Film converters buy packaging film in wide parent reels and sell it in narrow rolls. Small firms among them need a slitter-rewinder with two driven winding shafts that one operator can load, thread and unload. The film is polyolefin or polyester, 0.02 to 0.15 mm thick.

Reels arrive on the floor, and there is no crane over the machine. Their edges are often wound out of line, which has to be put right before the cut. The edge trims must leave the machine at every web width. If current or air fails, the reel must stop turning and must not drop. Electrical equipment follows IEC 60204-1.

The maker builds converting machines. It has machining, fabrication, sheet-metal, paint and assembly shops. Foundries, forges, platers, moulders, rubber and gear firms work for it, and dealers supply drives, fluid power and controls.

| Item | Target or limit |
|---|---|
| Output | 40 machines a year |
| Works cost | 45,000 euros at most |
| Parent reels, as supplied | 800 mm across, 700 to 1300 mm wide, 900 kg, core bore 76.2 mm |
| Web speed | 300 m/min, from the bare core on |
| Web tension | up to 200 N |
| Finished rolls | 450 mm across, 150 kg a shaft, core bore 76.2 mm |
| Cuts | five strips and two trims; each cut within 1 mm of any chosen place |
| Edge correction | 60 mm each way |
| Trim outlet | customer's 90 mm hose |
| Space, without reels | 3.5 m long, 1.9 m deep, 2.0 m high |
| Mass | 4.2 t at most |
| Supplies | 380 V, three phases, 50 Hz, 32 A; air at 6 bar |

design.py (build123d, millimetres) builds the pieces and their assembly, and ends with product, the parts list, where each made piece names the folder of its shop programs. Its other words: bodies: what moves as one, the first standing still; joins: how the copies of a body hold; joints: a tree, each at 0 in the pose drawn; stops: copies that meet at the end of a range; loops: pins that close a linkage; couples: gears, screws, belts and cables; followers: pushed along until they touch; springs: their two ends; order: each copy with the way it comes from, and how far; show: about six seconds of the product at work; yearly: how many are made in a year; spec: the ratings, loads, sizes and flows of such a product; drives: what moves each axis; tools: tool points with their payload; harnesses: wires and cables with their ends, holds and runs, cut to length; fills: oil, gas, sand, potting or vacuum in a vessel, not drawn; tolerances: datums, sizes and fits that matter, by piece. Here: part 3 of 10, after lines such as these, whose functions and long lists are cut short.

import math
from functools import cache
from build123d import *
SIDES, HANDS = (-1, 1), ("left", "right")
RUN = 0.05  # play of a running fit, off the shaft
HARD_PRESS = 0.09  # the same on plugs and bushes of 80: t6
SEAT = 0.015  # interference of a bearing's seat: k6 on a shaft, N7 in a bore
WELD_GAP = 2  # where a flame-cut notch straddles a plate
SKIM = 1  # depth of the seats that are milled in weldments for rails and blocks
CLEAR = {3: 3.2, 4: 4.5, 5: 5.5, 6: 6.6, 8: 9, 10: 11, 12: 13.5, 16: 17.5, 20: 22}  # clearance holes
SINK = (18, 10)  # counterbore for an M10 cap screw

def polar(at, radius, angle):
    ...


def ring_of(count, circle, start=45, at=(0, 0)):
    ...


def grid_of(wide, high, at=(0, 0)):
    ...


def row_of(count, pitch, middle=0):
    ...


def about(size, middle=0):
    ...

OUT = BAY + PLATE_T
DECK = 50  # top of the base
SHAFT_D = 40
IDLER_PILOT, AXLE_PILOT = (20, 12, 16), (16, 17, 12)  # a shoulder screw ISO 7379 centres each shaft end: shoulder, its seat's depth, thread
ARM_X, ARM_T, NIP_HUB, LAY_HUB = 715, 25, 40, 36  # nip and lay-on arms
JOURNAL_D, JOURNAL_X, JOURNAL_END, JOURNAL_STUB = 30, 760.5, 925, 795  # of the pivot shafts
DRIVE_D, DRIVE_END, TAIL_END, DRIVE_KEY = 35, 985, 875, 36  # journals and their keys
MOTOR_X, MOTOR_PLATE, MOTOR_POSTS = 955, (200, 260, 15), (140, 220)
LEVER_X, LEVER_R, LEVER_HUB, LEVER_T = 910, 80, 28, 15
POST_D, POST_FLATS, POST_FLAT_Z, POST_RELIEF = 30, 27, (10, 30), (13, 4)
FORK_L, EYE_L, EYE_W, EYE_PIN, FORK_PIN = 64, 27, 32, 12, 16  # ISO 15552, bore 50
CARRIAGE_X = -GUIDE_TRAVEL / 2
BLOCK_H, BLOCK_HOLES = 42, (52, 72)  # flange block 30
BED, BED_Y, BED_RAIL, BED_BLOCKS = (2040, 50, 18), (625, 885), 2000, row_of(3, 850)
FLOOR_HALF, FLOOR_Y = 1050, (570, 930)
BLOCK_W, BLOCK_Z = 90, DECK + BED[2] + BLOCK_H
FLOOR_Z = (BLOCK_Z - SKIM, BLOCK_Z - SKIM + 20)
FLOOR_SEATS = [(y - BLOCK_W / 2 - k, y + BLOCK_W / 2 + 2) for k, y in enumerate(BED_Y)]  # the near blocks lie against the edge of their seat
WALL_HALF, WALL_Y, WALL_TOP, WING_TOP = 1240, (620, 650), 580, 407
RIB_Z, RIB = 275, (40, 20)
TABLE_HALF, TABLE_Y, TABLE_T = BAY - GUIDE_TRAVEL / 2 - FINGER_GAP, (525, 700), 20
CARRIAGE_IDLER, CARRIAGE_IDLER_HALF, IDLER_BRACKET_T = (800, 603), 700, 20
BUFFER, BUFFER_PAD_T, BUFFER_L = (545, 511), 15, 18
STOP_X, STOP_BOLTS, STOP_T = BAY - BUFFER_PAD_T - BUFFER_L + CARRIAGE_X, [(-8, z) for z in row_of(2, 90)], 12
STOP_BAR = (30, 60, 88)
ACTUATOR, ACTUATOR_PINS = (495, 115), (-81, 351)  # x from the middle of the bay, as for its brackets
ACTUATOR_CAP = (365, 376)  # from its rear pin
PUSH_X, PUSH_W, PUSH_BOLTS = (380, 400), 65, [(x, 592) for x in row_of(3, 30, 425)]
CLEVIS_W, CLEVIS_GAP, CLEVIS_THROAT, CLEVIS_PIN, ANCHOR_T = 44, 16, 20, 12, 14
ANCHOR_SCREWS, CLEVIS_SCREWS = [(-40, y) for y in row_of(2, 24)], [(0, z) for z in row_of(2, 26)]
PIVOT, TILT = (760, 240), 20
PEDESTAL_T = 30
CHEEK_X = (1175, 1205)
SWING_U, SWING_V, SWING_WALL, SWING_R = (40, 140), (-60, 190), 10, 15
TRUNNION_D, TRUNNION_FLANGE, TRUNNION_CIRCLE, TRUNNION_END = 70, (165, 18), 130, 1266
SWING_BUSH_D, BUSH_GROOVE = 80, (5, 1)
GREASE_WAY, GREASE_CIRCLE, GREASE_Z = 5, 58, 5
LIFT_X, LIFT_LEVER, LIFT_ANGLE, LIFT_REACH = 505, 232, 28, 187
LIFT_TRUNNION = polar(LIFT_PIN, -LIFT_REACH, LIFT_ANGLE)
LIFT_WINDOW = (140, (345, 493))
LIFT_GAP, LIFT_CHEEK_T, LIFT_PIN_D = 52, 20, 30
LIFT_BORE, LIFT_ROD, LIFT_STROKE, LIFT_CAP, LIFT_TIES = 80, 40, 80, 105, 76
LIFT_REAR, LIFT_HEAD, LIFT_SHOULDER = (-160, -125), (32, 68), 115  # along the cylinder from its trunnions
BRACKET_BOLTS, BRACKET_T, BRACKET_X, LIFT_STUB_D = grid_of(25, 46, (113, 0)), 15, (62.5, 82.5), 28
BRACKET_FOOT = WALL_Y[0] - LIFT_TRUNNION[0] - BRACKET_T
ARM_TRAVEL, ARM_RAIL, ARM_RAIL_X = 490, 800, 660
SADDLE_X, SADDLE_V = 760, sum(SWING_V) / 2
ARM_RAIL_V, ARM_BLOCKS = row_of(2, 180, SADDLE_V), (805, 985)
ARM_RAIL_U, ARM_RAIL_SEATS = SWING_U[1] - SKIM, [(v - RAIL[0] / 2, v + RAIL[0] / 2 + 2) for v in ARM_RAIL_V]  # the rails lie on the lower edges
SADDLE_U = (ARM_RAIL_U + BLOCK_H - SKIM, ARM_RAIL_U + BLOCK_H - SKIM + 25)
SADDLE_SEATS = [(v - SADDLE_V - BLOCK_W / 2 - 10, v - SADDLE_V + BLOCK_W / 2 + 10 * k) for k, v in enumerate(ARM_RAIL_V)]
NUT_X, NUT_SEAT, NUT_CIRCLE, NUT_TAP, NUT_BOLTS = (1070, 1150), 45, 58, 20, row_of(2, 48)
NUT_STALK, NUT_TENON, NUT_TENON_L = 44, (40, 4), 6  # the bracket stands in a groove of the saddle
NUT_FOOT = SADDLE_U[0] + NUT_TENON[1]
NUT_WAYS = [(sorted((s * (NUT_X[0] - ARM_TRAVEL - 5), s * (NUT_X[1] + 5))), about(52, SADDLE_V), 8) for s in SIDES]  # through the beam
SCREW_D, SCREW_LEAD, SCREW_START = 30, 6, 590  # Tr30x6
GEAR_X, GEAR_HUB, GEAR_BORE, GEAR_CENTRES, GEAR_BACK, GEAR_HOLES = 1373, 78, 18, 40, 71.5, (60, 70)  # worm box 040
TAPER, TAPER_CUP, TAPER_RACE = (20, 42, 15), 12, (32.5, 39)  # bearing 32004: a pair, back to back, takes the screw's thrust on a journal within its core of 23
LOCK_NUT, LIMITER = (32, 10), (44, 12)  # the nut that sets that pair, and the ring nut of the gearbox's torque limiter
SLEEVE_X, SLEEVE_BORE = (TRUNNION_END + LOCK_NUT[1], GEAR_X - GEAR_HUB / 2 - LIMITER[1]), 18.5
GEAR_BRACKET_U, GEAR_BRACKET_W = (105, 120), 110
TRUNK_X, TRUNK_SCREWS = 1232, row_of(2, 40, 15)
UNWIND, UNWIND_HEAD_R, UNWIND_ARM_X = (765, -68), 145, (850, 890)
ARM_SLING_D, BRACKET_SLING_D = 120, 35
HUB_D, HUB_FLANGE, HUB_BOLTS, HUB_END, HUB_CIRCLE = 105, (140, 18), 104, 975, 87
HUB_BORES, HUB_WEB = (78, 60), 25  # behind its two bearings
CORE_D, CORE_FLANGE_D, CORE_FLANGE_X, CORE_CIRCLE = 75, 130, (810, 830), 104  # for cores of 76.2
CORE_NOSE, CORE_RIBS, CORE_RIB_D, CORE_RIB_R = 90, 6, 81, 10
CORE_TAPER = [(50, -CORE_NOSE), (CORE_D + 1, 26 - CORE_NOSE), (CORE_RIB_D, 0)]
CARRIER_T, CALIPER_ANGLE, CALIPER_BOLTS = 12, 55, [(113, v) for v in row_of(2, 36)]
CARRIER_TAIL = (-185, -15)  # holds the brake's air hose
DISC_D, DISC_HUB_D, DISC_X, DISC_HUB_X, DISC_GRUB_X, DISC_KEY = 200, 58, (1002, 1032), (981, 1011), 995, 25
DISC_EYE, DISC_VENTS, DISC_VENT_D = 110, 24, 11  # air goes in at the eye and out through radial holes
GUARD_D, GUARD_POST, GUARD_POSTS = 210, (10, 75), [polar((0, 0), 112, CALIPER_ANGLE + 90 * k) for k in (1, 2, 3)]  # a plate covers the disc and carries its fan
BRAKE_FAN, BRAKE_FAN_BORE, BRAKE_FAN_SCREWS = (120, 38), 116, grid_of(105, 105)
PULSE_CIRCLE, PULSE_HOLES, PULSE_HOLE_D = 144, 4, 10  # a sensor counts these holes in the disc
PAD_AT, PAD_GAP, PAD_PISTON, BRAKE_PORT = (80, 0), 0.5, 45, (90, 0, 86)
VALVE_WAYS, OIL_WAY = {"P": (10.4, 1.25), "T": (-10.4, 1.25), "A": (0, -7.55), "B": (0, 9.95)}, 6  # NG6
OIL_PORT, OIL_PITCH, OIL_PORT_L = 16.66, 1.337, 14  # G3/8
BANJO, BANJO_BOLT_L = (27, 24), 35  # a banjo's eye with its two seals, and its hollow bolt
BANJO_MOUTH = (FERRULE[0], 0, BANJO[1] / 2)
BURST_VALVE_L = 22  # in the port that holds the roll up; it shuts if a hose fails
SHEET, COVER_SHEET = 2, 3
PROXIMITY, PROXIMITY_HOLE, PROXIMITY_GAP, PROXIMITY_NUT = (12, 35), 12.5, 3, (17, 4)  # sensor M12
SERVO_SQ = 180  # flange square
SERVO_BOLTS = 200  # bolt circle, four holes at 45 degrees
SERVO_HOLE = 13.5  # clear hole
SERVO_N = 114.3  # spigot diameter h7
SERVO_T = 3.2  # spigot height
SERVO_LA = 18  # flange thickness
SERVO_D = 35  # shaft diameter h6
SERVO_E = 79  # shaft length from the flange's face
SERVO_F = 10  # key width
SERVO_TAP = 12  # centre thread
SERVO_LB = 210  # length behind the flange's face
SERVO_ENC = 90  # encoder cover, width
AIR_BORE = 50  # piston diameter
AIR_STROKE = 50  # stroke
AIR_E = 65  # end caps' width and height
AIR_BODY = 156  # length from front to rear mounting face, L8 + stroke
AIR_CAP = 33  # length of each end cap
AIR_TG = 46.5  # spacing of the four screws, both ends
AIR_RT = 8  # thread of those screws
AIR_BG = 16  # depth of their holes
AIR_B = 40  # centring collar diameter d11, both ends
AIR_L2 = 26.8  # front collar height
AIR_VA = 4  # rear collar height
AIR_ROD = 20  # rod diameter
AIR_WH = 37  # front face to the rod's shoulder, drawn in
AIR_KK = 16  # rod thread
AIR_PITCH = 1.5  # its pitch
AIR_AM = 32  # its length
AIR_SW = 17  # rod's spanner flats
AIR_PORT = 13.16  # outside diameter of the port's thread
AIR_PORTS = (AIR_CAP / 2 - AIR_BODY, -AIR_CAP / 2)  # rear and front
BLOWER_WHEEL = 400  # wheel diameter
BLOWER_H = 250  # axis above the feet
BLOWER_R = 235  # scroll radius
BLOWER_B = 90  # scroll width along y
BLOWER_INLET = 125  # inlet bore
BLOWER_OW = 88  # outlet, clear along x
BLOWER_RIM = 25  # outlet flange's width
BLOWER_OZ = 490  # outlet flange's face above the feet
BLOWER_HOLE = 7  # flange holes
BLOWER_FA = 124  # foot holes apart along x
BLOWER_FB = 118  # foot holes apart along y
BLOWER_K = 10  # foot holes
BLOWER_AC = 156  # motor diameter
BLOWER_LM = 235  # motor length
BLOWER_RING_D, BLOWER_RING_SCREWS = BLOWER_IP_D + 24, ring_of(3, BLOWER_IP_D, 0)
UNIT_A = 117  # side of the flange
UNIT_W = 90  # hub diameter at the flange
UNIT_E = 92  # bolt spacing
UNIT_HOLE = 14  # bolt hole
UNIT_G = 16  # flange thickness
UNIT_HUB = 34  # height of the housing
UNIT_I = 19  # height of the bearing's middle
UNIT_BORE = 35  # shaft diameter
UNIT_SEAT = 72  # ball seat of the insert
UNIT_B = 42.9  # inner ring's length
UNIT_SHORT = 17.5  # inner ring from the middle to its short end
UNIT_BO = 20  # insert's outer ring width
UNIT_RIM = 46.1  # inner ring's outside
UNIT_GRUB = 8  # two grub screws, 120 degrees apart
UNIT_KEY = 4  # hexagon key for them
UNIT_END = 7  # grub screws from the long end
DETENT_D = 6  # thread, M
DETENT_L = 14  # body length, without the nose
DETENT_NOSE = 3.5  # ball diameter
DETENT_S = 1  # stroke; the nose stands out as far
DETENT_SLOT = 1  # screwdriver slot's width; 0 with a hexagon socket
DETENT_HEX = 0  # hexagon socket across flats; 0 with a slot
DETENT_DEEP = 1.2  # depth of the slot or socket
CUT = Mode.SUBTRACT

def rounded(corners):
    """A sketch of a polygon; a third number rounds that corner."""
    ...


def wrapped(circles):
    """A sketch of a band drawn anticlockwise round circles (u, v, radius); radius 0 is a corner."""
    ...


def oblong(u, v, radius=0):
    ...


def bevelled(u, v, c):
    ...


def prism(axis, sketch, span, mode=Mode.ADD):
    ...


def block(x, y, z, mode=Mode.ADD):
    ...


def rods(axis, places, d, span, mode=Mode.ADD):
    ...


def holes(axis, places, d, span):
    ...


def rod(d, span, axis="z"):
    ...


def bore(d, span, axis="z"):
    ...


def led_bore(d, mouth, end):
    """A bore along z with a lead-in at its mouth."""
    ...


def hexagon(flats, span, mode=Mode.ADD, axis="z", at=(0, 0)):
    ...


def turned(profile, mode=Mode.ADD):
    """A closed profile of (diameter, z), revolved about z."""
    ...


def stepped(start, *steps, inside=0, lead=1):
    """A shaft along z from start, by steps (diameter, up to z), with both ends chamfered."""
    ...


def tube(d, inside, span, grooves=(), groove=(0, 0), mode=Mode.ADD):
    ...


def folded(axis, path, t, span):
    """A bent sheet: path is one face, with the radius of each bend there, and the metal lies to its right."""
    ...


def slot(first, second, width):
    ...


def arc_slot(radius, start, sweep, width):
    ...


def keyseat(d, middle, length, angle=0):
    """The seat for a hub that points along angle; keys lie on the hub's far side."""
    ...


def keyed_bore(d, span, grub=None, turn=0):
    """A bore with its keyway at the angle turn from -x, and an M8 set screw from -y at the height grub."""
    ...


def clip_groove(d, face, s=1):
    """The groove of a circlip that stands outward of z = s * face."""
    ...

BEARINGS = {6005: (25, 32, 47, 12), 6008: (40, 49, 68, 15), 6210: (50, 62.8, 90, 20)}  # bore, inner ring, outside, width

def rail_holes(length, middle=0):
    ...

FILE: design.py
# Motor mounts and air cylinder linkages
@cache
def make_motor_plate():
    long, wide, thick = MOTOR_PLATE
    with BuildPart() as plate:
        prism("z", oblong(about(long), about(wide), 15), (-thick, 0))
        bore(SERVO_N + RUN, (-thick, 0))  # servo 180 input
        holes("z", ring_of(4, SERVO_BOLTS), 12, (-thick, 0))
        for u, v in grid_of(*MOTOR_POSTS):
            prism("z", slot((u - 10, v), (u + 10, v), CLEAR[12]), (-thick, 0), CUT)  # belt take-up
    return plate.part


@cache
def make_motor_post():
    with BuildPart() as post:
        stepped(0, (35, MOTOR_X - MOTOR_PLATE[2] - OUT), inside=CLEAR[12])
    return post.part


@cache
def make_pivot_lever():
    with BuildPart() as lever:
        prism("z", wrapped([(0, 0, LEVER_HUB), (LEVER_R, 0, 16)]), about(ARM_T))
        for s in SIDES:
            block((LEVER_HUB, 2 * LEVER_R), about(2 * LEVER_HUB), (s * LEVER_T / 2, s * ARM_T), CUT)  # thinned for the fork
        keyed_bore(JOURNAL_D, about(ARM_T), 0)
        holes("z", [(LEVER_R, 0)], FORK_PIN, about(LEVER_T))
    return lever.part


@cache
def make_cylinder_post():
    shoulder, clip = about(EYE_W + 0.4, LEVER_X - OUT)
    with BuildPart() as post:
        stepped(-22, (16, 0), (POST_D, shoulder - 20), (24, shoulder), (EYE_PIN - RUN, clip + 5), lead=1.5)
        tube(17, POST_RELIEF[0], (-POST_RELIEF[1], 0), mode=CUT)  # thread relief
        clip_groove(EYE_PIN, clip)
        for s in SIDES:
            block((s * POST_FLATS / 2, s * POST_D), about(POST_D), POST_FLAT_Z, CUT)  # spanner flats
    return post.part


@cache
def make_rod_fork():
    with BuildPart() as fork:
        prism("y", rounded([(-16, -FORK_L), (16, -FORK_L), (16, 19, 12), (-16, 19, 12)]), about(32))
        block(about(32), about(16), (-32, 19), CUT)
        bore(AIR_KK, (-FORK_L, -32))  # rod end M16x1.5
        bore(FORK_PIN, about(32), "y")
    return fork.part


@cache
def make_fork_pin():
    with BuildPart() as pin:
        stepped(-20, (FORK_PIN - RUN, 16), (21, 19), lead=0.6)
        clip_groove(FORK_PIN, 16, -1)
    return pin.part


# Motors, air cylinders and blower, as sold
@cache
def make_servo_housing():
    top = (Align.CENTER, Align.CENTER, Align.MAX)
    with BuildPart() as housing:
        Box(SERVO_SQ, SERVO_SQ, SERVO_LB - 0.3 * SERVO_ENC, align=top)
        chamfer(housing.edges().filter_by(Axis.Z), 0.06 * SERVO_SQ)
        with Locations((0, 0, -SERVO_LA)):
            with PolarLocations(SERVO_BOLTS / 2, 4, 45):
                Cylinder(SERVO_HOLE, SERVO_LB, align=top, mode=Mode.SUBTRACT)  # room for the screws
        with Locations((0, 0, 0.3 * SERVO_ENC - SERVO_LB)):
            Box(SERVO_ENC, SERVO_ENC, 0.3 * SERVO_ENC, align=top)  # encoder cover
        with Locations((0, 0, SERVO_T / 2)):
            Cylinder(SERVO_N / 2, SERVO_T)
        with PolarLocations(SERVO_BOLTS / 2, 4, 45):
            Cylinder(SERVO_HOLE / 2, 3 * SERVO_LA, mode=Mode.SUBTRACT)
        with Locations((0, SERVO_SQ / 2, -0.55 * SERVO_LB), (0, SERVO_SQ / 2, 0.45 * SERVO_ENC - SERVO_LB)):
            Box(0.3 * SERVO_SQ, 0.3 * SERVO_SQ, 0.2 * SERVO_ENC)  # plug bases
        with Locations((0, 0, SERVO_T)):
            Cylinder(SERVO_D / 2 + 0.1, SERVO_T + 0.8 * SERVO_LB, align=top, mode=Mode.SUBTRACT)
    return housing.part


@cache
def make_servo_shaft():
    with BuildPart() as shaft:
        with Locations((0, 0, SERVO_E)):
            Cylinder(SERVO_D / 2, SERVO_E + 0.75 * SERVO_LB, align=(Align.CENTER, Align.CENTER, Align.MAX))
        chamfer(shaft.edges().group_by(Axis.Z)[-1], SERVO_D * 0.04)
        with Locations((0, SERVO_D / 2 + 0.3 * SERVO_F, 0.58 * SERVO_E)):
            Box(SERVO_F, SERVO_D / 2, 0.6 * SERVO_E, align=(Align.CENTER, Align.MAX, Align.CENTER))  # key
        with Locations((0, 0, SERVO_E)):
            Cylinder(SERVO_TAP / 2, 4 * SERVO_TAP, mode=Mode.SUBTRACT)
    return shaft.part


@cache
def make_air_body():
    with BuildPart() as body:
        with Locations((0, 0, -AIR_CAP / 2), (0, 0, AIR_CAP / 2 - AIR_BODY)):
            Box(AIR_E, AIR_E, AIR_CAP)
        fillet(body.edges().filter_by(Axis.Z), AIR_E * 0.1)
        with BuildSketch(Plane.XY.offset(-AIR_CAP)):
            RectangleRounded(AIR_E - 3, AIR_E - 3, AIR_E * 0.12)
            with PolarLocations(AIR_E / 2 - 1.5, 4):
                Rectangle(6, 5.2, mode=Mode.SUBTRACT)  # sensor slots, narrow at the mouth
            with PolarLocations(AIR_E / 2 - 4, 4):
                Rectangle(1.6, 7.5, mode=Mode.SUBTRACT)
        extrude(amount=2 * AIR_CAP - AIR_BODY)
        with Locations((0, 0, AIR_L2 / 2)):
            Cylinder(AIR_B / 2, AIR_L2)
        with Locations((0, 0, -AIR_BODY - AIR_VA / 2)):
            Cylinder(AIR_B / 2, AIR_VA)
        with Locations((0, 0, -AIR_BODY / 2)):
            Cylinder(AIR_BORE / 2, AIR_BODY - 2 * AIR_CAP, mode=Mode.SUBTRACT)
        with Locations((0, 0, AIR_L2 - AIR_CAP)):
            Cylinder(AIR_ROD / 2 + 0.1, 2 * AIR_CAP, mode=Mode.SUBTRACT)
        for z in (0, -AIR_BODY):
            with Locations((0, 0, z)):
                with GridLocations(AIR_TG, AIR_TG, 2, 2):
                    Cylinder(AIR_RT / 2, 2 * AIR_BG, mode=Mode.SUBTRACT)
        holes("z", [(0, 22)], 5, AIR_PORTS)  # from the ports into the barrel
        for z in AIR_PORTS:
            with Locations(Location((0, AIR_E / 2, z), (90, 0, 0))):
                Cylinder(AIR_PORT / 2, 20, mode=Mode.SUBTRACT)
            with Locations(Location((AIR_E * 0.3, AIR_E / 2, z), (90, 0, 0))):
                Cylinder(3, 3, mode=Mode.SUBTRACT)  # cushion screw, sunk
        prism("z", oblong(about(AIR_E), about(AIR_E), 6), (-AIR_BODY - 11, -AIR_BODY))  # rear eye
        prism("y", slot((0, -AIR_BODY - EYE_L), (0, -AIR_BODY - 8), 26), about(EYE_W))
        holes("y", [(0, -AIR_BODY - EYE_L)], EYE_PIN, about(EYE_W))
    return body.part


@cache
def make_air_rod():
    with BuildPart() as rod:
        with Locations((0, 0, -AIR_BODY + AIR_CAP + 0.1)):
            Cylinder(AIR_BORE / 2 - 0.1, AIR_BODY - 2 * AIR_CAP - AIR_STROKE - 0.2, align=(Align.CENTER, Align.CENTER, Align.MIN))  # piston
            Cylinder(AIR_ROD / 2, AIR_BODY - AIR_CAP + AIR_WH - 0.1, align=(Align.CENTER, Align.CENTER, Align.MIN))
        flat = min(7, AIR_WH - AIR_L2 - 0.5)
        with Locations((AIR_SW, 0, AIR_WH - flat / 2), (-AIR_SW, 0, AIR_WH - flat / 2)):
            Box(AIR_SW, AIR_ROD, flat, mode=Mode.SUBTRACT)  # spanner flats
        with Locations((0, 0, AIR_WH + AIR_AM / 2)):
            Cylinder(AIR_KK / 2, AIR_AM)
        chamfer(rod.edges().group_by(Axis.Z)[-1], AIR_PITCH * 0.7)
    return rod.part


@cache
def make_blower_scroll():
    low, x, y = (Align.CENTER, Align.CENTER, Align.MIN), BLOWER_R - BLOWER_OW / 2 - 3, BLOWER_B / 2 + 10
    with BuildPart() as scroll:
        with Locations(Location((0, y, BLOWER_H), (90, 0, 0))):
            Cylinder(BLOWER_R, BLOWER_B)
        with Locations((x, y, BLOWER_H)):
            Box(BLOWER_OW + 6, BLOWER_B, BLOWER_OZ - BLOWER_H, align=low)  # outlet duct
        with Locations((x, y, BLOWER_OZ - 5)):
            Box(BLOWER_OW + 6 + 2 * BLOWER_RIM, BLOWER_B + 2 * BLOWER_RIM, 5, align=low)
            with GridLocations(BLOWER_OW + 6 + BLOWER_RIM, BLOWER_B + BLOWER_RIM, 2, 2):
                Cylinder(BLOWER_HOLE / 2, 20, mode=Mode.SUBTRACT)
        with Locations(Location((0, 0, BLOWER_H), (-90, 0, 0))):
            Cylinder(BLOWER_RING_D / 2, 11, align=low)  # inlet ring
            with Locations(*BLOWER_RING_SCREWS):
                Cylinder(2.5, 9, align=low, mode=Mode.SUBTRACT)
            Cylinder(BLOWER_INLET / 2, 20, align=low, mode=Mode.SUBTRACT)
        with Locations(Location((0, y, BLOWER_H), (90, 0, 0))):
            Cylinder(BLOWER_R - 3, BLOWER_B - 6, mode=Mode.SUBTRACT)
            Cylinder(0.09 * BLOWER_AC + 2, 3 * BLOWER_B, mode=Mode.SUBTRACT)
        with Locations((x, y, BLOWER_H)):
            Box(BLOWER_OW, BLOWER_B - 6, BLOWER_OZ, align=low, mode=Mode.SUBTRACT)
        with Locations((0, BLOWER_B + 30 + 0.45 * BLOWER_LM, 0)):  # the motor's stand
            Box(BLOWER_FA + 3 * BLOWER_K, BLOWER_FB + 3 * BLOWER_K, 6, align=low)
            Box(0.5 * BLOWER_AC, 0.9 * BLOWER_LM + 44, BLOWER_H - 0.5 * BLOWER_AC, align=low)
            Box(0.5 * BLOWER_AC - 8, BLOWER_LM + 60, BLOWER_H - 0.5 * BLOWER_AC - 6, align=low, mode=Mode.SUBTRACT)
            with GridLocations(BLOWER_FA, BLOWER_FB, 2, 2):
                Cylinder(BLOWER_K / 2, 20, mode=Mode.SUBTRACT)
    return scroll.part


@cache
def make_blower_motor():
    low = (Align.CENTER, Align.CENTER, Align.MIN)
    with BuildPart() as motor:
        with BuildSketch():
            Circle(BLOWER_AC * 0.44)
            with PolarLocations(BLOWER_AC * 0.45, 24, 7.5):
                Rectangle(BLOWER_AC * 0.08, BLOWER_AC * 0.02)
        extrude(amount=0.7 * BLOWER_LM)
        with Locations((0, 0, 0.7 * BLOWER_LM)):
            Cylinder(0.49 * BLOWER_AC, 0.3 * BLOWER_LM, align=low)  # fan cowl
        with Locations((0, 0.4 * BLOWER_AC, 0.35 * BLOWER_LM)):
            Box(0.45 * BLOWER_AC, 0.1 * BLOWER_AC, 0.5 * BLOWER_LM, align=(Align.CENTER, Align.MIN, Align.CENTER))  # foot
        with Locations((0, -0.4 * BLOWER_AC, 0.35 * BLOWER_LM)):
            Box(0.5 * BLOWER_AC, 0.35 * BLOWER_AC, 0.5 * BLOWER_AC, align=(Align.CENTER, Align.MAX, Align.CENTER))  # terminal box
        Cylinder(0.07 * BLOWER_AC + 0.1, 0.5 * BLOWER_LM, align=low, mode=Mode.SUBTRACT)
    return motor.part.moved(Location((0, BLOWER_B + 30, BLOWER_H), (-90, 0, 0)))


@cache
def make_blower_wheel():
    low = (Align.CENTER, Align.CENTER, Align.MIN)
    with BuildPart() as wheel:
        with BuildSketch(Plane.XY.offset(18)):
            with PolarLocations(0.42 * BLOWER_WHEEL, 16):
                Rectangle(0.15 * BLOWER_WHEEL, 2.5, rotation=25)
        extrude(amount=BLOWER_B - 22)  # blades
        with Locations((0, 0, BLOWER_B - 6)):
            Cylinder(BLOWER_WHEEL / 2 + 2, 3, align=low)  # back plate
            Cylinder(0.07 * BLOWER_AC, 30 + 0.45 * BLOWER_LM, align=low)  # the motor's shaft
        with Locations((0, 0, 17)):
            Cylinder(BLOWER_WHEEL / 2 + 2, 2, align=low)
            Cylinder(0.36 * BLOWER_WHEEL, 2, align=low, mode=Mode.SUBTRACT)
    return wheel.part.moved(Location((0, 0, BLOWER_H), (-90, 0, 0)))


@cache
def make_unit_housing():
    with BuildPart() as housing:
        with BuildSketch():
            RectangleRounded(UNIT_A, UNIT_A, (UNIT_A - UNIT_E) / 2)
        extrude(amount=UNIT_G)
        fillet(housing.edges().group_by(Axis.Z)[-1], 1.5)
        with Locations((0, 0, UNIT_G)):
            Cone(UNIT_W / 2 - 0.5, 0.46 * UNIT_W, UNIT_HUB - UNIT_G, align=(Align.CENTER, Align.CENTER, Align.MIN))
        with Locations(Pos(0, 0, (UNIT_G + UNIT_HUB) / 2 + 1) * Rot(0, 0, -90) * Rot(0, 90, 0)):  # the grease nipple
            Cylinder(3.5, UNIT_W / 2 + 4, align=(Align.CENTER, Align.CENTER, Align.MIN))
            Cylinder(2.2, UNIT_W / 2 + 8, align=(Align.CENTER, Align.CENTER, Align.MIN))
        bore(UNIT_RIM + 0.1, (0, UNIT_HUB))
        for span in ((0, UNIT_I - UNIT_BO / 2), (UNIT_I + UNIT_BO / 2, UNIT_HUB)):
            bore(UNIT_SEAT - 3, span)  # down to the insert's outer ring and seals
        Cylinder(0.42 * UNIT_A, 0.7 * UNIT_G, mode=Mode.SUBTRACT)  # the back is hollow
        with GridLocations(UNIT_E, UNIT_E, 2, 2):
            Cylinder(UNIT_HOLE / 2, 3 * UNIT_G, mode=Mode.SUBTRACT)
    return housing.part


@cache
def make_unit_inner_ring():
    with BuildPart() as ring:
        Cylinder(UNIT_RIM / 2, UNIT_B, align=(Align.CENTER, Align.CENTER, Align.MIN))
        chamfer(ring.edges().filter_by(GeomType.CIRCLE), 0.6)
        Cylinder(UNIT_BORE / 2, 3 * UNIT_B, mode=Mode.SUBTRACT)
        for turn in (-100, 20):
            screw = Pos(0, 0, UNIT_B - UNIT_END) * Rot(0, 0, turn) * Pos(UNIT_RIM / 2, 0, 0) * Rot(0, 90, 0)
            with Locations(screw):
                Cylinder(UNIT_GRUB / 2, 1.6, mode=Mode.SUBTRACT)  # a grub screw, just under the surface
            with BuildSketch(Plane(screw)):
                RegularPolygon(UNIT_KEY / math.sqrt(3), 6)
            extrude(amount=-3, mode=Mode.SUBTRACT)
    return Pos(0, 0, UNIT_I - UNIT_SHORT) * ring.part


@cache
def make_detent_body():
    r = DETENT_NOSE / 2
    lip = 0.12 * r
    mouth = math.sqrt(r * r - max(0, r - DETENT_S - lip) ** 2) + 0.02
    with BuildPart() as body:
        with Locations((0, 0, -DETENT_L / 2)):
            Cylinder(DETENT_D / 2, DETENT_L)
        chamfer(body.edges().filter_by(GeomType.CIRCLE), 0.08 * DETENT_D)
        with Locations((0, 0, -lip / 2)):
            Cylinder(mouth, lip, mode=Mode.SUBTRACT)  # rolled in, keeps the ball
        with Locations((0, 0, -lip - 0.3 * DETENT_L)):
            Cylinder(r + 0.05, 0.6 * DETENT_L, mode=Mode.SUBTRACT)  # room for the spring
        if DETENT_SLOT:
            with Locations((0, 0, DETENT_DEEP / 2 - DETENT_L)):
                Box(2 * DETENT_D, DETENT_SLOT, DETENT_DEEP, mode=Mode.SUBTRACT)
        else:
            with BuildSketch(Plane.XY.offset(-DETENT_L)):
                RegularPolygon(DETENT_HEX / 2, 6, major_radius=False)
            extrude(amount=DETENT_DEEP, mode=Mode.SUBTRACT)
    return body.part


@cache
def make_detent_ball():
    with BuildPart() as ball:
        with Locations((0, 0, DETENT_S - DETENT_NOSE / 2)):
            Sphere(DETENT_NOSE / 2)
    return ball.part


# Unwind carriage
def block_holes(middles, rails):
    return [p for v in rails for x in middles for p in grid_of(*BLOCK_HOLES, (x, v))]


@cache
def make_carriage_floor():
    with BuildPart() as floor:
        prism("z", oblong(about(2 * FLOOR_HALF), FLOOR_Y, 10), FLOOR_Z)
        for band in FLOOR_SEATS:
            block(about(2 * FLOOR_HALF), band, (FLOOR_Z[0], BLOCK_Z), CUT)
        holes("z", block_holes(BED_BLOCKS, BED_Y), CLEAR[10], FLOOR_Z)  # flange block 30 table
        holes("z", [(x - CARRIAGE_X, y) for x, y in PUSH_BOLTS], 10, FLOOR_Z)
    return floor.part


@cache
def make_carriage_wall():
    half = [(FLOOR_HALF + WELD_GAP, FLOOR_Z[1]), (FLOOR_HALF + WELD_GAP, FLOOR_Z[0]), (WALL_HALF, FLOOR_Z[0]), (WALL_HALF, WING_TOP), (930, WING_TOP), (760, WALL_TOP)]
    with BuildPart() as wall:
        prism("y", rounded([*half, *[(-x, z) for x, z in half[::-1]]]), WALL_Y)
        for s in SIDES:
            prism("y", oblong(about(LIFT_WINDOW[0], s * LIFT_X), LIFT_WINDOW[1], 8), WALL_Y, CUT)
        holes("y", [(s * LIFT_X + t * x, LIFT_TRUNNION[1] + z) for s in SIDES for t in SIDES for x, z in BRACKET_BOLTS], 10, WALL_Y)
        holes("y", [(s * (STOP_X + x), BUFFER[1] + z) for s in SIDES for x, z in STOP_BOLTS], 10, WALL_Y)
    return wall.part


@cache
def make_carriage_rib():
    with BuildPart() as rib:
        block(about(2 * WALL_HALF - 16), (-RIB[0], 0), about(RIB[1]))
    return rib.part


@cache
def make_splice_table():
    with BuildPart() as table:
        prism("z", oblong(about(2 * TABLE_HALF), TABLE_Y, 5), (0, TABLE_T))
    return table.part


@cache
def make_idler_bracket():
    with BuildPart() as bracket:
        prism("x", wrapped([(WALL_Y[1], 490, 0), (*CARRIAGE_IDLER, 35), (700, 665, 10), (WALL_Y[1], 675, 0)]), about(IDLER_BRACKET_T))
        holes("x", [CARRIAGE_IDLER], IDLER_PILOT[0], about(IDLER_BRACKET_T))
        holes("x", [(695, 635)], BRACKET_SLING_D, about(IDLER_BRACKET_T))  # for a sling
    return bracket.part


@cache
def make_pedestal():
    front = WALL_Y[1] - PIVOT[0]
    with BuildPart() as pedestal:
        prism("x", wrapped([(front, FLOOR_Z[0] - PIVOT[1], 0), (0, 0, 90), (front, 140, 0)]), about(PEDESTAL_T))
        bore(TRUNNION_D, about(PEDESTAL_T), "x")
        holes("x", ring_of(4, TRUNNION_CIRCLE), 10, about(PEDESTAL_T))
    return pedestal.part


@cache
def make_swing_trunnion():
    (flange, thick), (_, seat_d, width) = TRUNNION_FLANGE, TAPER
    start, end = CHEEK_X[0] - WALL_HALF, TRUNNION_END - WALL_HALF
    with BuildPart() as trunnion:
        stepped(start, (TRUNNION_D - 3 * RUN, 0), (flange, thick), (60, end), inside=36, lead=1.5)
        led_bore(seat_d - SEAT, start, start + width)  # housing seats 32004
        led_bore(seat_d - SEAT, end, end - width)
        holes("z", [(GREASE_CIRCLE / 2, 0)], GREASE_WAY, (start, GREASE_Z))  # grease goes from the rim to the bush
        holes("z", [(GREASE_CIRCLE / 2, 0)], 6, (start, start + 8))
        holes("x", [(0, GREASE_Z), (0, sum(CHEEK_X) / 2 - WALL_HALF)], GREASE_WAY, (GREASE_CIRCLE / 2, flange / 2))
        holes("x", [(0, GREASE_Z)], 6, (flange / 2 - 9, flange / 2))
        holes("z", ring_of(4, TRUNNION_CIRCLE), CLEAR[10], (0, thick))
        holes("z", ring_of(4, TRUNNION_CIRCLE), SINK[0], (thick - SINK[1], thick))
    return trunnion.part


@cache
def make_stop_plate():
    with BuildPart() as plate:
        prism("y", oblong((-38, 18), about(120), 4), (-STOP_T, 0))
        holes("y", STOP_BOLTS, CLEAR[10], (-STOP_T, 0))
    return plate.part


@cache
def make_carriage_stop():
    wide, high, long = STOP_BAR
    with BuildPart() as stop:
        block((-wide, 0), (-STOP_T - long, -STOP_T), about(high))
    return stop.part


@cache
def make_buffer_pad():
    with BuildPart() as pad:
        stepped(0, (90, BUFFER_PAD_T), inside=CLEAR[10], lead=1.5)
    return pad.part


@cache
def make_buffer():
    with BuildPart() as buffer:
        stepped(-28, (10, 0), (50, BUFFER_L))
    return buffer.part


@cache
def make_guide_actuator_case():
    with BuildPart() as case:
        prism("y", wrapped([(0, 0, 15), (50, -18, 0), (50, 18, 0)]), about(15.8))  # rear eye
        bore(12, about(16), "y")
        prism("x", oblong(about(70), (-32, 111), 4), (50, 113))  # belt case
        prism("x", bevelled(about(62), (44, 104), 5), (113, 230))  # motor
        for x in (160, 200):
            block((x, x + 3), about(64), (43, 105))  # seams of the motor's covers
        prism("x", oblong(about(40), (100, 120), 5), (128, 205))  # plugs
        rods("x", [(0, 78)], 20, (230, 255))
        bore(25.1, (70, 113), "x")
    return case.part


@cache
def make_guide_actuator_tube():
    with BuildPart() as barrel:
        prism("x", bevelled(about(60), about(60), 4), (113, ACTUATOR_CAP[0]))
        bore(25.1, (113, ACTUATOR_CAP[0]), "x")
    return barrel.part


@cache
def make_guide_actuator_cap():
    with BuildPart() as cap:  # carries the rod's bush and wiper
        prism("x", bevelled(about(60), about(60), 4), ACTUATOR_CAP)
        bore(25.1, ACTUATOR_CAP, "x")
        holes("x", grid_of(42, 42), 9, (ACTUATOR_CAP[1] - 2, ACTUATOR_CAP[1]))  # sunk screws
    return cap.part


@cache
def make_guide_actuator_rod():
    with BuildPart() as ram:
        rod(25, (-360, -45), "x")
        hexagon(19, (-45, -36), axis="x")
        rod(14, (-36, -10), "x")
        rod(32, about(15.8), "y")
        bore(12, about(16), "y")
    return ram.part


def clevis_lugs(x, z):
    block(x, about(CLEVIS_GAP), z, CUT)
    bore(CLEVIS_PIN, (-CLEVIS_W / 2, 0), "y")
    bore(10, (0, CLEVIS_W / 2), "y")

@cache
def make_actuator_anchor():
    floor = DECK - ACTUATOR[1]
    with BuildPart() as anchor:
        prism("y", rounded([(-55, floor), (22, floor), (22, 20, 18), (-22, 20, 18), (-22, floor + ANCHOR_T, 9), (-55, floor + ANCHOR_T)]), about(CLEVIS_W))
        clevis_lugs(about(60), (-CLEVIS_THROAT, 30))
        holes("z", ANCHOR_SCREWS, CLEAR[10], (floor, floor + ANCHOR_T))
    return anchor.part


@cache
def make_actuator_clevis():
    back = ACTUATOR_PINS[1] - PUSH_X[0]
    with BuildPart() as clevis:
        prism("y", rounded([(back, -20), (22, -20, 18), (22, 20, 18), (back, 20)]), about(CLEVIS_W))
        clevis_lugs((-CLEVIS_THROAT, 30), about(60))
        holes("x", CLEVIS_SCREWS, 8, (back, -CLEVIS_THROAT))
    return clevis.part


@cache
def make_push_plate():
    with BuildPart() as plate:
        block((0, PUSH_X[1] - PUSH_X[0]), about(PUSH_W), (-32, FLOOR_Z[1] + 20 - ACTUATOR[1]))
        holes("x", CLEVIS_SCREWS, CLEAR[8], (0, 20))
    return plate.part


@cache
def make_push_arm():
    (near, far), (left, right) = about(PUSH_W, ACTUATOR[0]), PUSH_X
    with BuildPart() as arm:
        prism("z", rounded([(left, far), (right + 12, far), (472, 572, 5), (472, 612, 5), (left, 612, 5)]), (0, 20))
        holes("z", PUSH_BOLTS, CLEAR[10], (0, 20))
    return arm.part


# Swing frame and roll lift
def swing_section():
    return oblong(SWING_U, SWING_V, SWING_R)


@cache
def make_swing_beam():
    inside = [(a + SWING_WALL, b - SWING_WALL) for a, b in (SWING_U, SWING_V)]
    with BuildPart() as beam:
        prism("x", swing_section(), about(2 * CHEEK_X[0]))
        prism("x", oblong(*inside, SWING_R - SWING_WALL), about(2 * CHEEK_X[0]), CUT)
        for band in ARM_RAIL_SEATS:
            block(about(2 * CHEEK_X[0]), (ARM_RAIL_U, SWING_U[1]), band, CUT)
        for window in NUT_WAYS:
            prism("y", oblong(*window), SWING_U, CUT)
        holes("y", [(x, v) for s in SIDES for v in ARM_RAIL_V for x in rail_holes(ARM_RAIL, s * ARM_RAIL_X)], 8, (inside[0][1], SWING_U[1]))  # rail bed 30
    return beam.part


@cache
def make_swing_cheek():
    (front, back), (low, high), span = SWING_U, SWING_V, about(CHEEK_X[1] - CHEEK_X[0])
    with BuildPart() as cheek:
        prism("x", wrapped([(0, 0, 75), (back - 20, low + 20, 32), (back - 10, high - 10, 15), (front + 10, high - 10, 15)]), span)
        bore(SWING_BUSH_D, span, "x")
    return cheek.part


@cache
def make_swing_bush():
    with BuildPart() as bush:
        stepped(CHEEK_X[0] - CHEEK_X[1], (SWING_BUSH_D + HARD_PRESS, 0), (100, WALL_HALF - PEDESTAL_T - CHEEK_X[1] - 1), inside=TRUNNION_D)
        bore(TRUNNION_D + 2 * BUSH_GROOVE[1], about(BUSH_GROOVE[0], (CHEEK_X[0] - CHEEK_X[1]) / 2))  # spreads the grease
    return bush.part


@cache
def make_lift_lever():
    pin = polar((0, 0), LIFT_LEVER, LIFT_ANGLE + 90 - TILT)
    with BuildPart() as lever:
        prism("x", wrapped([(*pin, 42), (SWING_U[0] - 10, 0, 0), (SWING_U[1] - 20, 0, 0), (SWING_U[1] - 20, SWING_V[1] + 10, 0)]), about(LIFT_CHEEK_T))
        prism("x", swing_section(), about(LIFT_CHEEK_T), CUT)
        holes("x", [pin], LIFT_PIN_D, about(LIFT_CHEEK_T))
    return lever.part


@cache
def make_lift_pin():
    half = LIFT_GAP / 2 + LIFT_CHEEK_T
    with BuildPart() as pin:
        stepped(-half - 5, (42, -half), (LIFT_PIN_D - RUN, half + 6))
        clip_groove(LIFT_PIN_D, half)
        bore(GREASE_WAY, (-half - 5, 4))  # grease way
        bore(6, (-half - 5, 4 - half))
        bore(GREASE_WAY, (0, LIFT_PIN_D), "y")
    return pin.part


@cache
def make_lift_rod_eye():
    back = LIFT_SHOULDER - LIFT_REACH
    with BuildPart() as eye:
        prism("x", wrapped([(-28, back, 0), (28, back, 0), (0, 0, 33)]), about(LIFT_GAP - 1))
        bore(LIFT_PIN_D, about(LIFT_GAP), "x")
        bore(30, (back, back + 40))
    return eye.part


def lift_port(z, face):
    way = (LIFT_BORE + LIFT_ROD) / 4
    holes("y", [(0, z)], OIL_PORT, (LIFT_CAP / 2 - OIL_PORT_L, LIFT_CAP / 2))
    holes("y", [(0, z)], OIL_WAY + 2, (way - OIL_WAY, LIFT_CAP / 2))
    holes("z", [(0, way)], OIL_WAY, (z, face))


def lift_block(size, span):
    prism("z", bevelled(about(size), about(size), 7), span)
    holes("z", grid_of(LIFT_TIES, LIFT_TIES), 12, span)


@cache
def make_lift_cylinder_cap():
    with BuildPart() as cap:
        lift_block(LIFT_CAP, LIFT_REAR)
        lift_port(sum(LIFT_REAR) / 2, LIFT_REAR[1])
    return cap.part


@cache
def make_lift_cylinder_head():
    with BuildPart() as head:
        lift_block(LIFT_CAP, LIFT_HEAD)
        rod(60, (LIFT_HEAD[1], LIFT_HEAD[1] + 14))
        bore(LIFT_ROD + 0.1, (LIFT_HEAD[0], LIFT_SHOULDER))
        lift_port(sum(LIFT_HEAD) / 2, LIFT_HEAD[0])
    return head.part


@cache
def make_lift_cylinder_barrel():
    with BuildPart() as barrel:
        tube(LIFT_BORE + 14, LIFT_BORE, (LIFT_REAR[1], LIFT_HEAD[0]))
    return barrel.part


@cache
def make_lift_cylinder_trunnion():
    with BuildPart() as trunnion:
        rod(28 - RUN, about(200), "x")
        lift_block(124, about(34))
        bore(LIFT_BORE + 14, about(34))
    return trunnion.part


@cache
def make_lift_cylinder_tie_rod():
    with BuildPart() as tie:
        stepped(LIFT_REAR[0] - 14, (12, LIFT_HEAD[1]))
        hexagon(18, (LIFT_REAR[0] - 11, LIFT_REAR[0]))
    return tie.part


@cache
def make_lift_cylinder_rod():
    with BuildPart() as ram:
        stepped(LIFT_REAR[1], (LIFT_BORE - 0.1, LIFT_HEAD[0] - LIFT_STROKE), (LIFT_ROD, LIFT_SHOULDER), (30, LIFT_SHOULDER + 35))
        hexagon(46, (LIFT_SHOULDER - 14, LIFT_SHOULDER))  # lock nut
    return ram.part


@cache
def make_cylinder_bracket():
    with BuildPart() as bracket:
        prism("x", wrapped([(0, 0, 32), (BRACKET_FOOT, -40, 0), (BRACKET_FOOT, 40, 0)]), BRACKET_X)
        bore(LIFT_STUB_D, BRACKET_X, "x")
    return bracket.part


@cache
def make_bracket_foot():
    span = (BRACKET_FOOT, BRACKET_FOOT + BRACKET_T)
    with BuildPart() as foot:
        prism("y", oblong((BRACKET_X[0], 140), about(88), 4), span)
        holes("y", BRACKET_BOLTS, CLEAR[10], span)
    return foot.part


@cache
def make_bracket_gusset():
    x = BRACKET_X[1]
    with BuildPart() as gusset:
        prism("z", rounded([(x, 42), (x + 5, 42), (132, BRACKET_FOOT - 5), (132, BRACKET_FOOT), (x, BRACKET_FOOT)]), about(12))
    return gusset.part


@cache
def make_hose_elbow():
    with BuildPart() as elbow:
        rod(OIL_PORT, (-11, 0))
        hexagon(22, (0, 8))
        rod(17, (8, 32))
        rods("x", [(0, 22)], 14, (0, 50))
        hexagon(20, (24, 40), axis="x", at=(0, 22))
        rods("x", [(0, 22)], 19, (48, 85))  # ferrule
        bore(OIL_WAY + 2, (-11, 27))
        holes("x", [(0, 22)], OIL_WAY, (0, 85))
    return elbow.part


@cache
def make_valve_hose_banjo():
    (d, high), (reach, _, z) = BANJO, BANJO_MOUTH
    with BuildPart() as banjo:
        stepped(0, (24, 2), (d, high - 2), (24, high), lead=0.3)
        rods("x", [(0, z)], 14, (0, 50))
        rods("x", [(0, z)], 19, (48, reach))  # ferrule
        bore(OIL_PORT + 0.2, (0, high))
        bore(22, about(10, z))
        holes("x", [(0, z)], OIL_WAY, (0, reach))
    return banjo.part


@cache
def make_banjo_bolt():
    with BuildPart() as bolt:
        stepped(-BANJO_BOLT_L, (OIL_PORT, 2))
        hexagon(22, (0, 7))
        bore(OIL_WAY + 2, (-BANJO_BOLT_L, -6))
        holes("x", [(0, -BANJO_MOUTH[2])], OIL_WAY, about(BANJO[0]))
    return bolt.part


@cache
def make_burst_valve():
    with BuildPart() as valve:
        rod(OIL_PORT, (-11, 0))
        hexagon(24, (0, BURST_VALVE_L))
        bore(OIL_WAY + 2, (-11, BURST_VALVE_L))
        bore(OIL_PORT, (BURST_VALVE_L - OIL_PORT_L, BURST_VALVE_L))
    return valve.part


# Unwind arms
@cache
def make_arm_saddle():
    half = [(SADDLE_X, 140, 10), (1035, 140, 10), (NUT_X[1], 45, 10)]
    span = (0, SADDLE_U[1] - SADDLE_U[0])
    with BuildPart() as saddle:
        prism("y", rounded([*half, *[(x, -v, r) for x, v, r in half[::-1]]]), span)
        for band in SADDLE_SEATS:
            block((SADDLE_X, NUT_X[1]), (0, SKIM), band, CUT)
        block((SADDLE_X, NUT_X[1]), (0, NUT_TENON[1]), about(NUT_TENON[0]), CUT)
        holes("y", block_holes(ARM_BLOCKS, [v - SADDLE_V for v in ARM_RAIL_V]), CLEAR[10], span)
        holes("y", [(sum(NUT_X) / 2 + x, 0) for x in NUT_BOLTS], CLEAR[16], span)
    return saddle.part


@cache
def make_unwind_arm():
    span = about(UNWIND_ARM_X[1] - UNWIND_ARM_X[0])
    with BuildPart() as arm:
        prism("x", wrapped([(SADDLE_U[1], SADDLE_V - 130, 0), (*UNWIND, UNWIND_HEAD_R), (SADDLE_U[1], SADDLE_V + 130, 0)]), span)
        holes("x", [UNWIND], HUB_D, span)
        holes("x", grid_of(HUB_BOLTS, HUB_BOLTS, UNWIND), 12, span)
        holes("x", [(450, 10)], ARM_SLING_D, span)  # for a sling
    return arm.part


@cache
def make_arm_gusset():
    with BuildPart() as gusset:
        prism("z", rounded([(0, 0), (165, 0), (165, 12), (12, 170), (0, 170)]), about(20))
    return gusset.part


def nut_bracket_outline(foot):
    low, high = about(NUT_STALK, SADDLE_V)
    return [(-35, -35, 20), (35, -35, 20), (35, low, 4), (foot, low), (foot, high), (-35, high, 30)]


@cache
def make_nut_bracket():
    high, span = SADDLE_V + NUT_STALK / 2, about(NUT_X[1] - NUT_X[0])
    with BuildPart() as bracket:
        prism("x", rounded(nut_bracket_outline(NUT_FOOT)), span)
        for cheek in zip(about(NUT_TENON[0] - RUN, SADDLE_V), about(NUT_STALK, SADDLE_V)):
            block(span, (NUT_FOOT - NUT_TENON_L, NUT_FOOT), cheek, CUT)
        bore(NUT_SEAT, span, "x")
        for s in SIDES:  # it serves either hand
            holes("x", ring_of(4, NUT_CIRCLE), 6, (s * (span[1] - NUT_TAP), s * span[1]))
        holes("y", [(x, SADDLE_V) for x in NUT_BOLTS], 16, (NUT_FOOT - 34, NUT_FOOT))
        bore(GREASE_WAY, (0, high))  # grease way
        bore(6, (high - 9, high))
    return bracket.part


@cache
def make_arm_nut():
    with BuildPart() as nut:
        stepped(-48, (NUT_SEAT - RUN, 0), (70, 12), inside=SCREW_D + 0.2)
        holes("z", ring_of(4, NUT_CIRCLE), CLEAR[6], (0, 12))
        holes("y", [(0, (NUT_X[0] - NUT_X[1]) / 2)], GREASE_WAY, about(45))
    return nut.part


@cache
def make_arm_lead_screw():
    end = GEAR_X + GEAR_HUB / 2
    with BuildPart() as screw:
        stepped(SCREW_START, (SCREW_D, CHEEK_X[0]), (TAPER[0] + SEAT, TRUNNION_END - 2), (TAPER[0], SLEEVE_X[0] - 1), (SLEEVE_BORE - 0.1, SLEEVE_X[1]), (GEAR_BORE, end - 2))  # worm box 040 drive
        keyseat(GEAR_BORE, GEAR_X, 50)
        bore(6, (end - 20, end))
    return screw.part


@cache
def make_taper_cup():
    (_, outside, _), (small, large) = TAPER, TAPER_RACE
    with BuildPart() as cup:
        turned([(small + 0.1, 0), (outside - 1, 0), (outside, 0.5), (outside, TAPER_CUP), (large + 0.1, TAPER_CUP)])
    return cup.part


@cache
def make_taper_cone():
    (d, _, width), (small, large) = TAPER, TAPER_RACE
    with BuildPart() as cone:  # with its rollers and cage
        turned([(d, 0), (26, 0), (26, 1), (small, 1), (small + (large - small) * 2 / TAPER_CUP, 2), (large, TAPER_CUP), (31, width - 2), (31, width), (d, width)])
    return cone.part


@cache
def make_lock_nut():
    outside, width = LOCK_NUT
    with BuildPart() as nut:
        turned([(TAPER[0], 0), (27, 0), (outside, 2.5), (outside, width), (TAPER[0], width)])
        with PolarLocations(outside / 2, 3, 60):
            Box(4, 5, 3 * width, mode=CUT)  # for the hook spanner
        with PolarLocations(outside / 2, 3):
            holes("x", [(0, 6)], 5, about(2))  # locking screws
    return nut.part


@cache
def make_screw_sleeve():
    with BuildPart() as sleeve:
        stepped(0, (30, SLEEVE_X[1] - SLEEVE_X[0]), inside=SLEEVE_BORE, lead=0.3)
    return sleeve.part


@cache
def make_screw_washer():
    with BuildPart() as washer:
        tube(26, CLEAR[6], (0, 3))
    return washer.part


@cache
def make_gear_motor_case():
    with BuildPart() as case:
        prism("x", oblong((-42, GEAR_BACK), about(100), 12), about(43))
        for x in row_of(4, 9):
            prism("x", oblong((-50, 0), about(96), 20), about(3, x))  # cooling ribs
        block(about(71), (GEAR_BACK - 6.5, GEAR_BACK), about(100))
        for s in SIDES:
            block((s * 20, s * 35.5), (-50, -41), about(100))  # feet
            for v in (-50, 43.5):
                block((s * 20, s * 35.5), (-50, -22), (v, v + 6.5))
        rod(76, about(64), "x")
        rods("x", ring_of(4, 75), 15, about(68))
        rod(60, about(74), "x")
        rods("z", [(0, GEAR_CENTRES)], 50, (48, 62))
        rods("z", [(0, GEAR_CENTRES)], 105, (60, 70))  # IEC 71 B14 input
        bore(29, about(80), "x")
        for s in SIDES:
            bore(48, (s * 32, s * 40), "x")  # seals
            holes("x", ring_of(4, 75), 6, (s * 25, s * 40))
        holes("y", grid_of(*GEAR_HOLES), 6.5, (GEAR_BACK - 6.5, GEAR_BACK))
        holes("y", grid_of(*GEAR_HOLES), 6.5, (-50, -41))
    return case.part


@cache
def make_gear_motor_hollow_shaft():
    start = -GEAR_HUB / 2 - LIMITER[1]
    with BuildPart() as shaft:
        stepped(start, (LIMITER[0], -GEAR_HUB / 2), (28.8, GEAR_HUB / 2))
        with PolarLocations(LIMITER[0] / 2, 4):
            block(about(4), about(5), (start, -GEAR_HUB / 2), CUT)  # for the hook spanner
        keyed_bore(GEAR_BORE, (start, GEAR_HUB / 2))
    return shaft.part


@cache
def make_gear_motor_stator():
    with BuildPart() as motor:
        turned([(0, 0), (105, 0), (105, 8), (90, 10), (122, 26), (0, 26)])
        prism("z", bevelled(about(116), about(116), 20), (26, 155))
        for u in row_of(8, 11):
            block(about(3.5, u), about(132), (34, 155))  # ribs
            block(about(132), about(3.5, u), (34, 155))
        prism("z", bevelled(about(136), about(136), 22), (155, 192))
        block(about(48), (-67, 67), (55, 135))  # rating plates
        prism("x", oblong(about(84), (48, 132), 8), (58, 86))  # terminal box
        prism("x", oblong(about(92), (44, 136), 10), (86, 102))
        rods("x", grid_of(72, 72, (0, 90)), 8, (102, 104))  # its lid's screws
        rods("y", [(74, 70), (74, 110)], 22, about(92))  # cable entries
    return motor.part


@cache
def make_gear_motor_cowl():
    with BuildPart() as cowl:
        prism("z", bevelled(about(134), about(134), 22), (0, 4))
        turned([(0, 4), (128, 4), (124, 44), (106, 56), (0, 56)])
        for at in ring_of(4, 144):
            hexagon(8, (4, 7.5), at=at)  # its bolts
        for d in (40, 60, 80, 100):
            tube(d, d - 10, (51, 56), mode=CUT)  # grille
        with PolarLocations(0, 3, angular_range=180):
            block(about(106), about(5), (51, 56))
    return cowl.part


@cache
def make_gearbox_bracket():
    span = (0, GEAR_BRACKET_U[1] - GEAR_BRACKET_U[0])
    with BuildPart() as bracket:
        block((CHEEK_X[1], GEAR_X + 38), span, about(GEAR_BRACKET_W))
        holes("y", grid_of(*GEAR_HOLES, (GEAR_X, 0)), CLEAR[6], span)
        holes("y", [(TRUNK_X, s * v) for s in SIDES for v in TRUNK_SCREWS], 5, span)
    return bracket.part


@cache
def make_gearbox_spacer():
    span = (GEAR_BACK, GEAR_BRACKET_U[0])
    with BuildPart() as spacer:
        block(about(76), span, about(96))
        holes("y", grid_of(*GEAR_HOLES), CLEAR[6], span)
    return spacer.part


@cache
def make_cable_trunk():
    with BuildPart() as trunk:
        folded("z", [(20, 25), (20, 0, 4), (-20, 0, 4), (-20, 25)], SHEET, (-20, 270))
        holes("y", [(0, v) for v in TRUNK_SCREWS], CLEAR[5], (0, SHEET))
    return trunk.part


@cache
def make_unwind_housing():
    (start, face), (flange, thick) = UNWIND_ARM_X, HUB_FLANGE
    seat, end = face - start, HUB_END - start
    with BuildPart() as housing:
        stepped(0, (HUB_D - RUN, seat), (HUB_D, end), inside=HUB_BORES[1])
        prism("z", bevelled(about(flange), about(flange), 10), (seat, seat + thick))
        bore(HUB_BORES[0], (0, end - HUB_WEB))
        led_bore(BEARINGS[6210][2] - SEAT, 0, BEARINGS[6210][3])  # housing seat 6210
        led_bore(BEARINGS[6008][2] - SEAT, end, end - BEARINGS[6008][3])  # housing seat 6008
        holes("z", grid_of(HUB_BOLTS, HUB_BOLTS), CLEAR[12], (seat, seat + thick))
        holes("z", ring_of(4, HUB_CIRCLE), 8, (end - 18, end))
    return housing.part


@cache
def make_unwind_spindle():
    start, face = UNWIND_ARM_X[0], CORE_FLANGE_X[1] - UNWIND_ARM_X[0]
    with BuildPart() as spindle:
        stepped(face - 5, (40 - RUN, face), (CORE_FLANGE_D, -4), (60, 0), (BEARINGS[6210][0] + SEAT, 22), (47, HUB_END - BEARINGS[6008][3] - start), (SHAFT_D + SEAT, DISC_HUB_X[0] - start), (DRIVE_D - RUN, DISC_HUB_X[1] - start))
        clip_groove(SHAFT_D, HUB_END - start)
        keyseat(DRIVE_D, sum(DISC_HUB_X) / 2 - start, DISC_KEY)
        holes("z", ring_of(4, CORE_CIRCLE), 10, (face, -4))
    return spindle.part


def core_flutes():
    """Between them stand the ribs that bite the core."""
    pitch = 360 / CORE_RIBS
    return [arc_slot(CORE_D / 2 + CORE_RIB_R, (k + 1 / 6) * pitch, 2 * pitch / 3, 2 * CORE_RIB_R) for k in range(CORE_RIBS)]


@cache
def make_core_chuck():
    thick = CORE_FLANGE_X[1] - CORE_FLANGE_X[0]
    with BuildPart() as chuck:
        turned([(0, -CORE_NOSE), *CORE_TAPER, (0, 0)])
        for flute in core_flutes():
            prism("z", flute, (-CORE_NOSE, 0), CUT)
        stepped(0, (CORE_FLANGE_D, thick))
        led_bore(40, thick, thick - 6)
        holes("z", ring_of(4, CORE_CIRCLE), CLEAR[10], (0, thick))
        holes("z", ring_of(4, CORE_CIRCLE), SINK[0], (0, SINK[1]))
    return chuck.part


def caliper_bolts():
    return [polar(polar((0, 0), u, CALIPER_ANGLE), v, CALIPER_ANGLE + 90) for u, v in CALIPER_BOLTS]


@cache
def make_brake_carrier():
    (first, second, third), rim = [(*p, 12) for p in GUARD_POSTS], (0, 0, GUARD_D / 2)
    with BuildPart() as carrier:  # it is the guard's inner wall too
        prism("x", wrapped([*[(*p, 13) for p in caliper_bolts()], rim, first, (*CARRIER_TAIL, 14), second, rim, third, rim]), about(CARRIER_T))
        bore(62, about(CARRIER_T), "x")
        holes("x", [*ring_of(4, HUB_CIRCLE), *caliper_bolts(), CARRIER_TAIL], CLEAR[8], about(CARRIER_T))
        holes("x", [(-PULSE_CIRCLE / 2, 0)], PROXIMITY_HOLE, about(CARRIER_T))
        holes("x", GUARD_POSTS, 6, about(CARRIER_T))
    return carrier.part


def disc_vents():
    return [Rot(0, 0, k * 360 / DISC_VENTS) * Pos(DISC_D / 2, 0, sum(DISC_X) / 2 - DISC_HUB_X[0]) * Rot(0, -90, 0) for k in range(DISC_VENTS)]


@cache
def make_brake_disc():
    near, far, hub = (x - DISC_HUB_X[0] for x in (*DISC_X, DISC_HUB_X[1]))
    with BuildPart() as disc:
        stepped(0, (DISC_HUB_D, near), (DISC_D, far))
        bore(DISC_EYE, (hub, far))
        keyed_bore(DRIVE_D, (0, hub), DISC_GRUB_X - DISC_HUB_X[0])
        with Locations(*disc_vents()):
            bore(DISC_VENT_D, (0, (DISC_D - DISC_EYE) / 2 + 2))
        holes("z", ring_of(PULSE_HOLES, PULSE_CIRCLE), PULSE_HOLE_D, (0, far))
    return disc.part


@cache
def make_brake_guard():
    with BuildPart() as guard:
        prism("x", wrapped([circle for p in GUARD_POSTS for circle in ((0, 0, GUARD_D / 2), (*p, 10))]), about(COVER_SHEET))
        bore(BRAKE_FAN_BORE, about(COVER_SHEET), "x")
        holes("x", GUARD_POSTS, CLEAR[6], about(COVER_SHEET))
        holes("x", BRAKE_FAN_SCREWS, 4, about(COVER_SHEET))
        holes("x", [polar((0, 0), BRAKE_PORT[0], CALIPER_ANGLE)], 16, about(COVER_SHEET))
    return guard.part
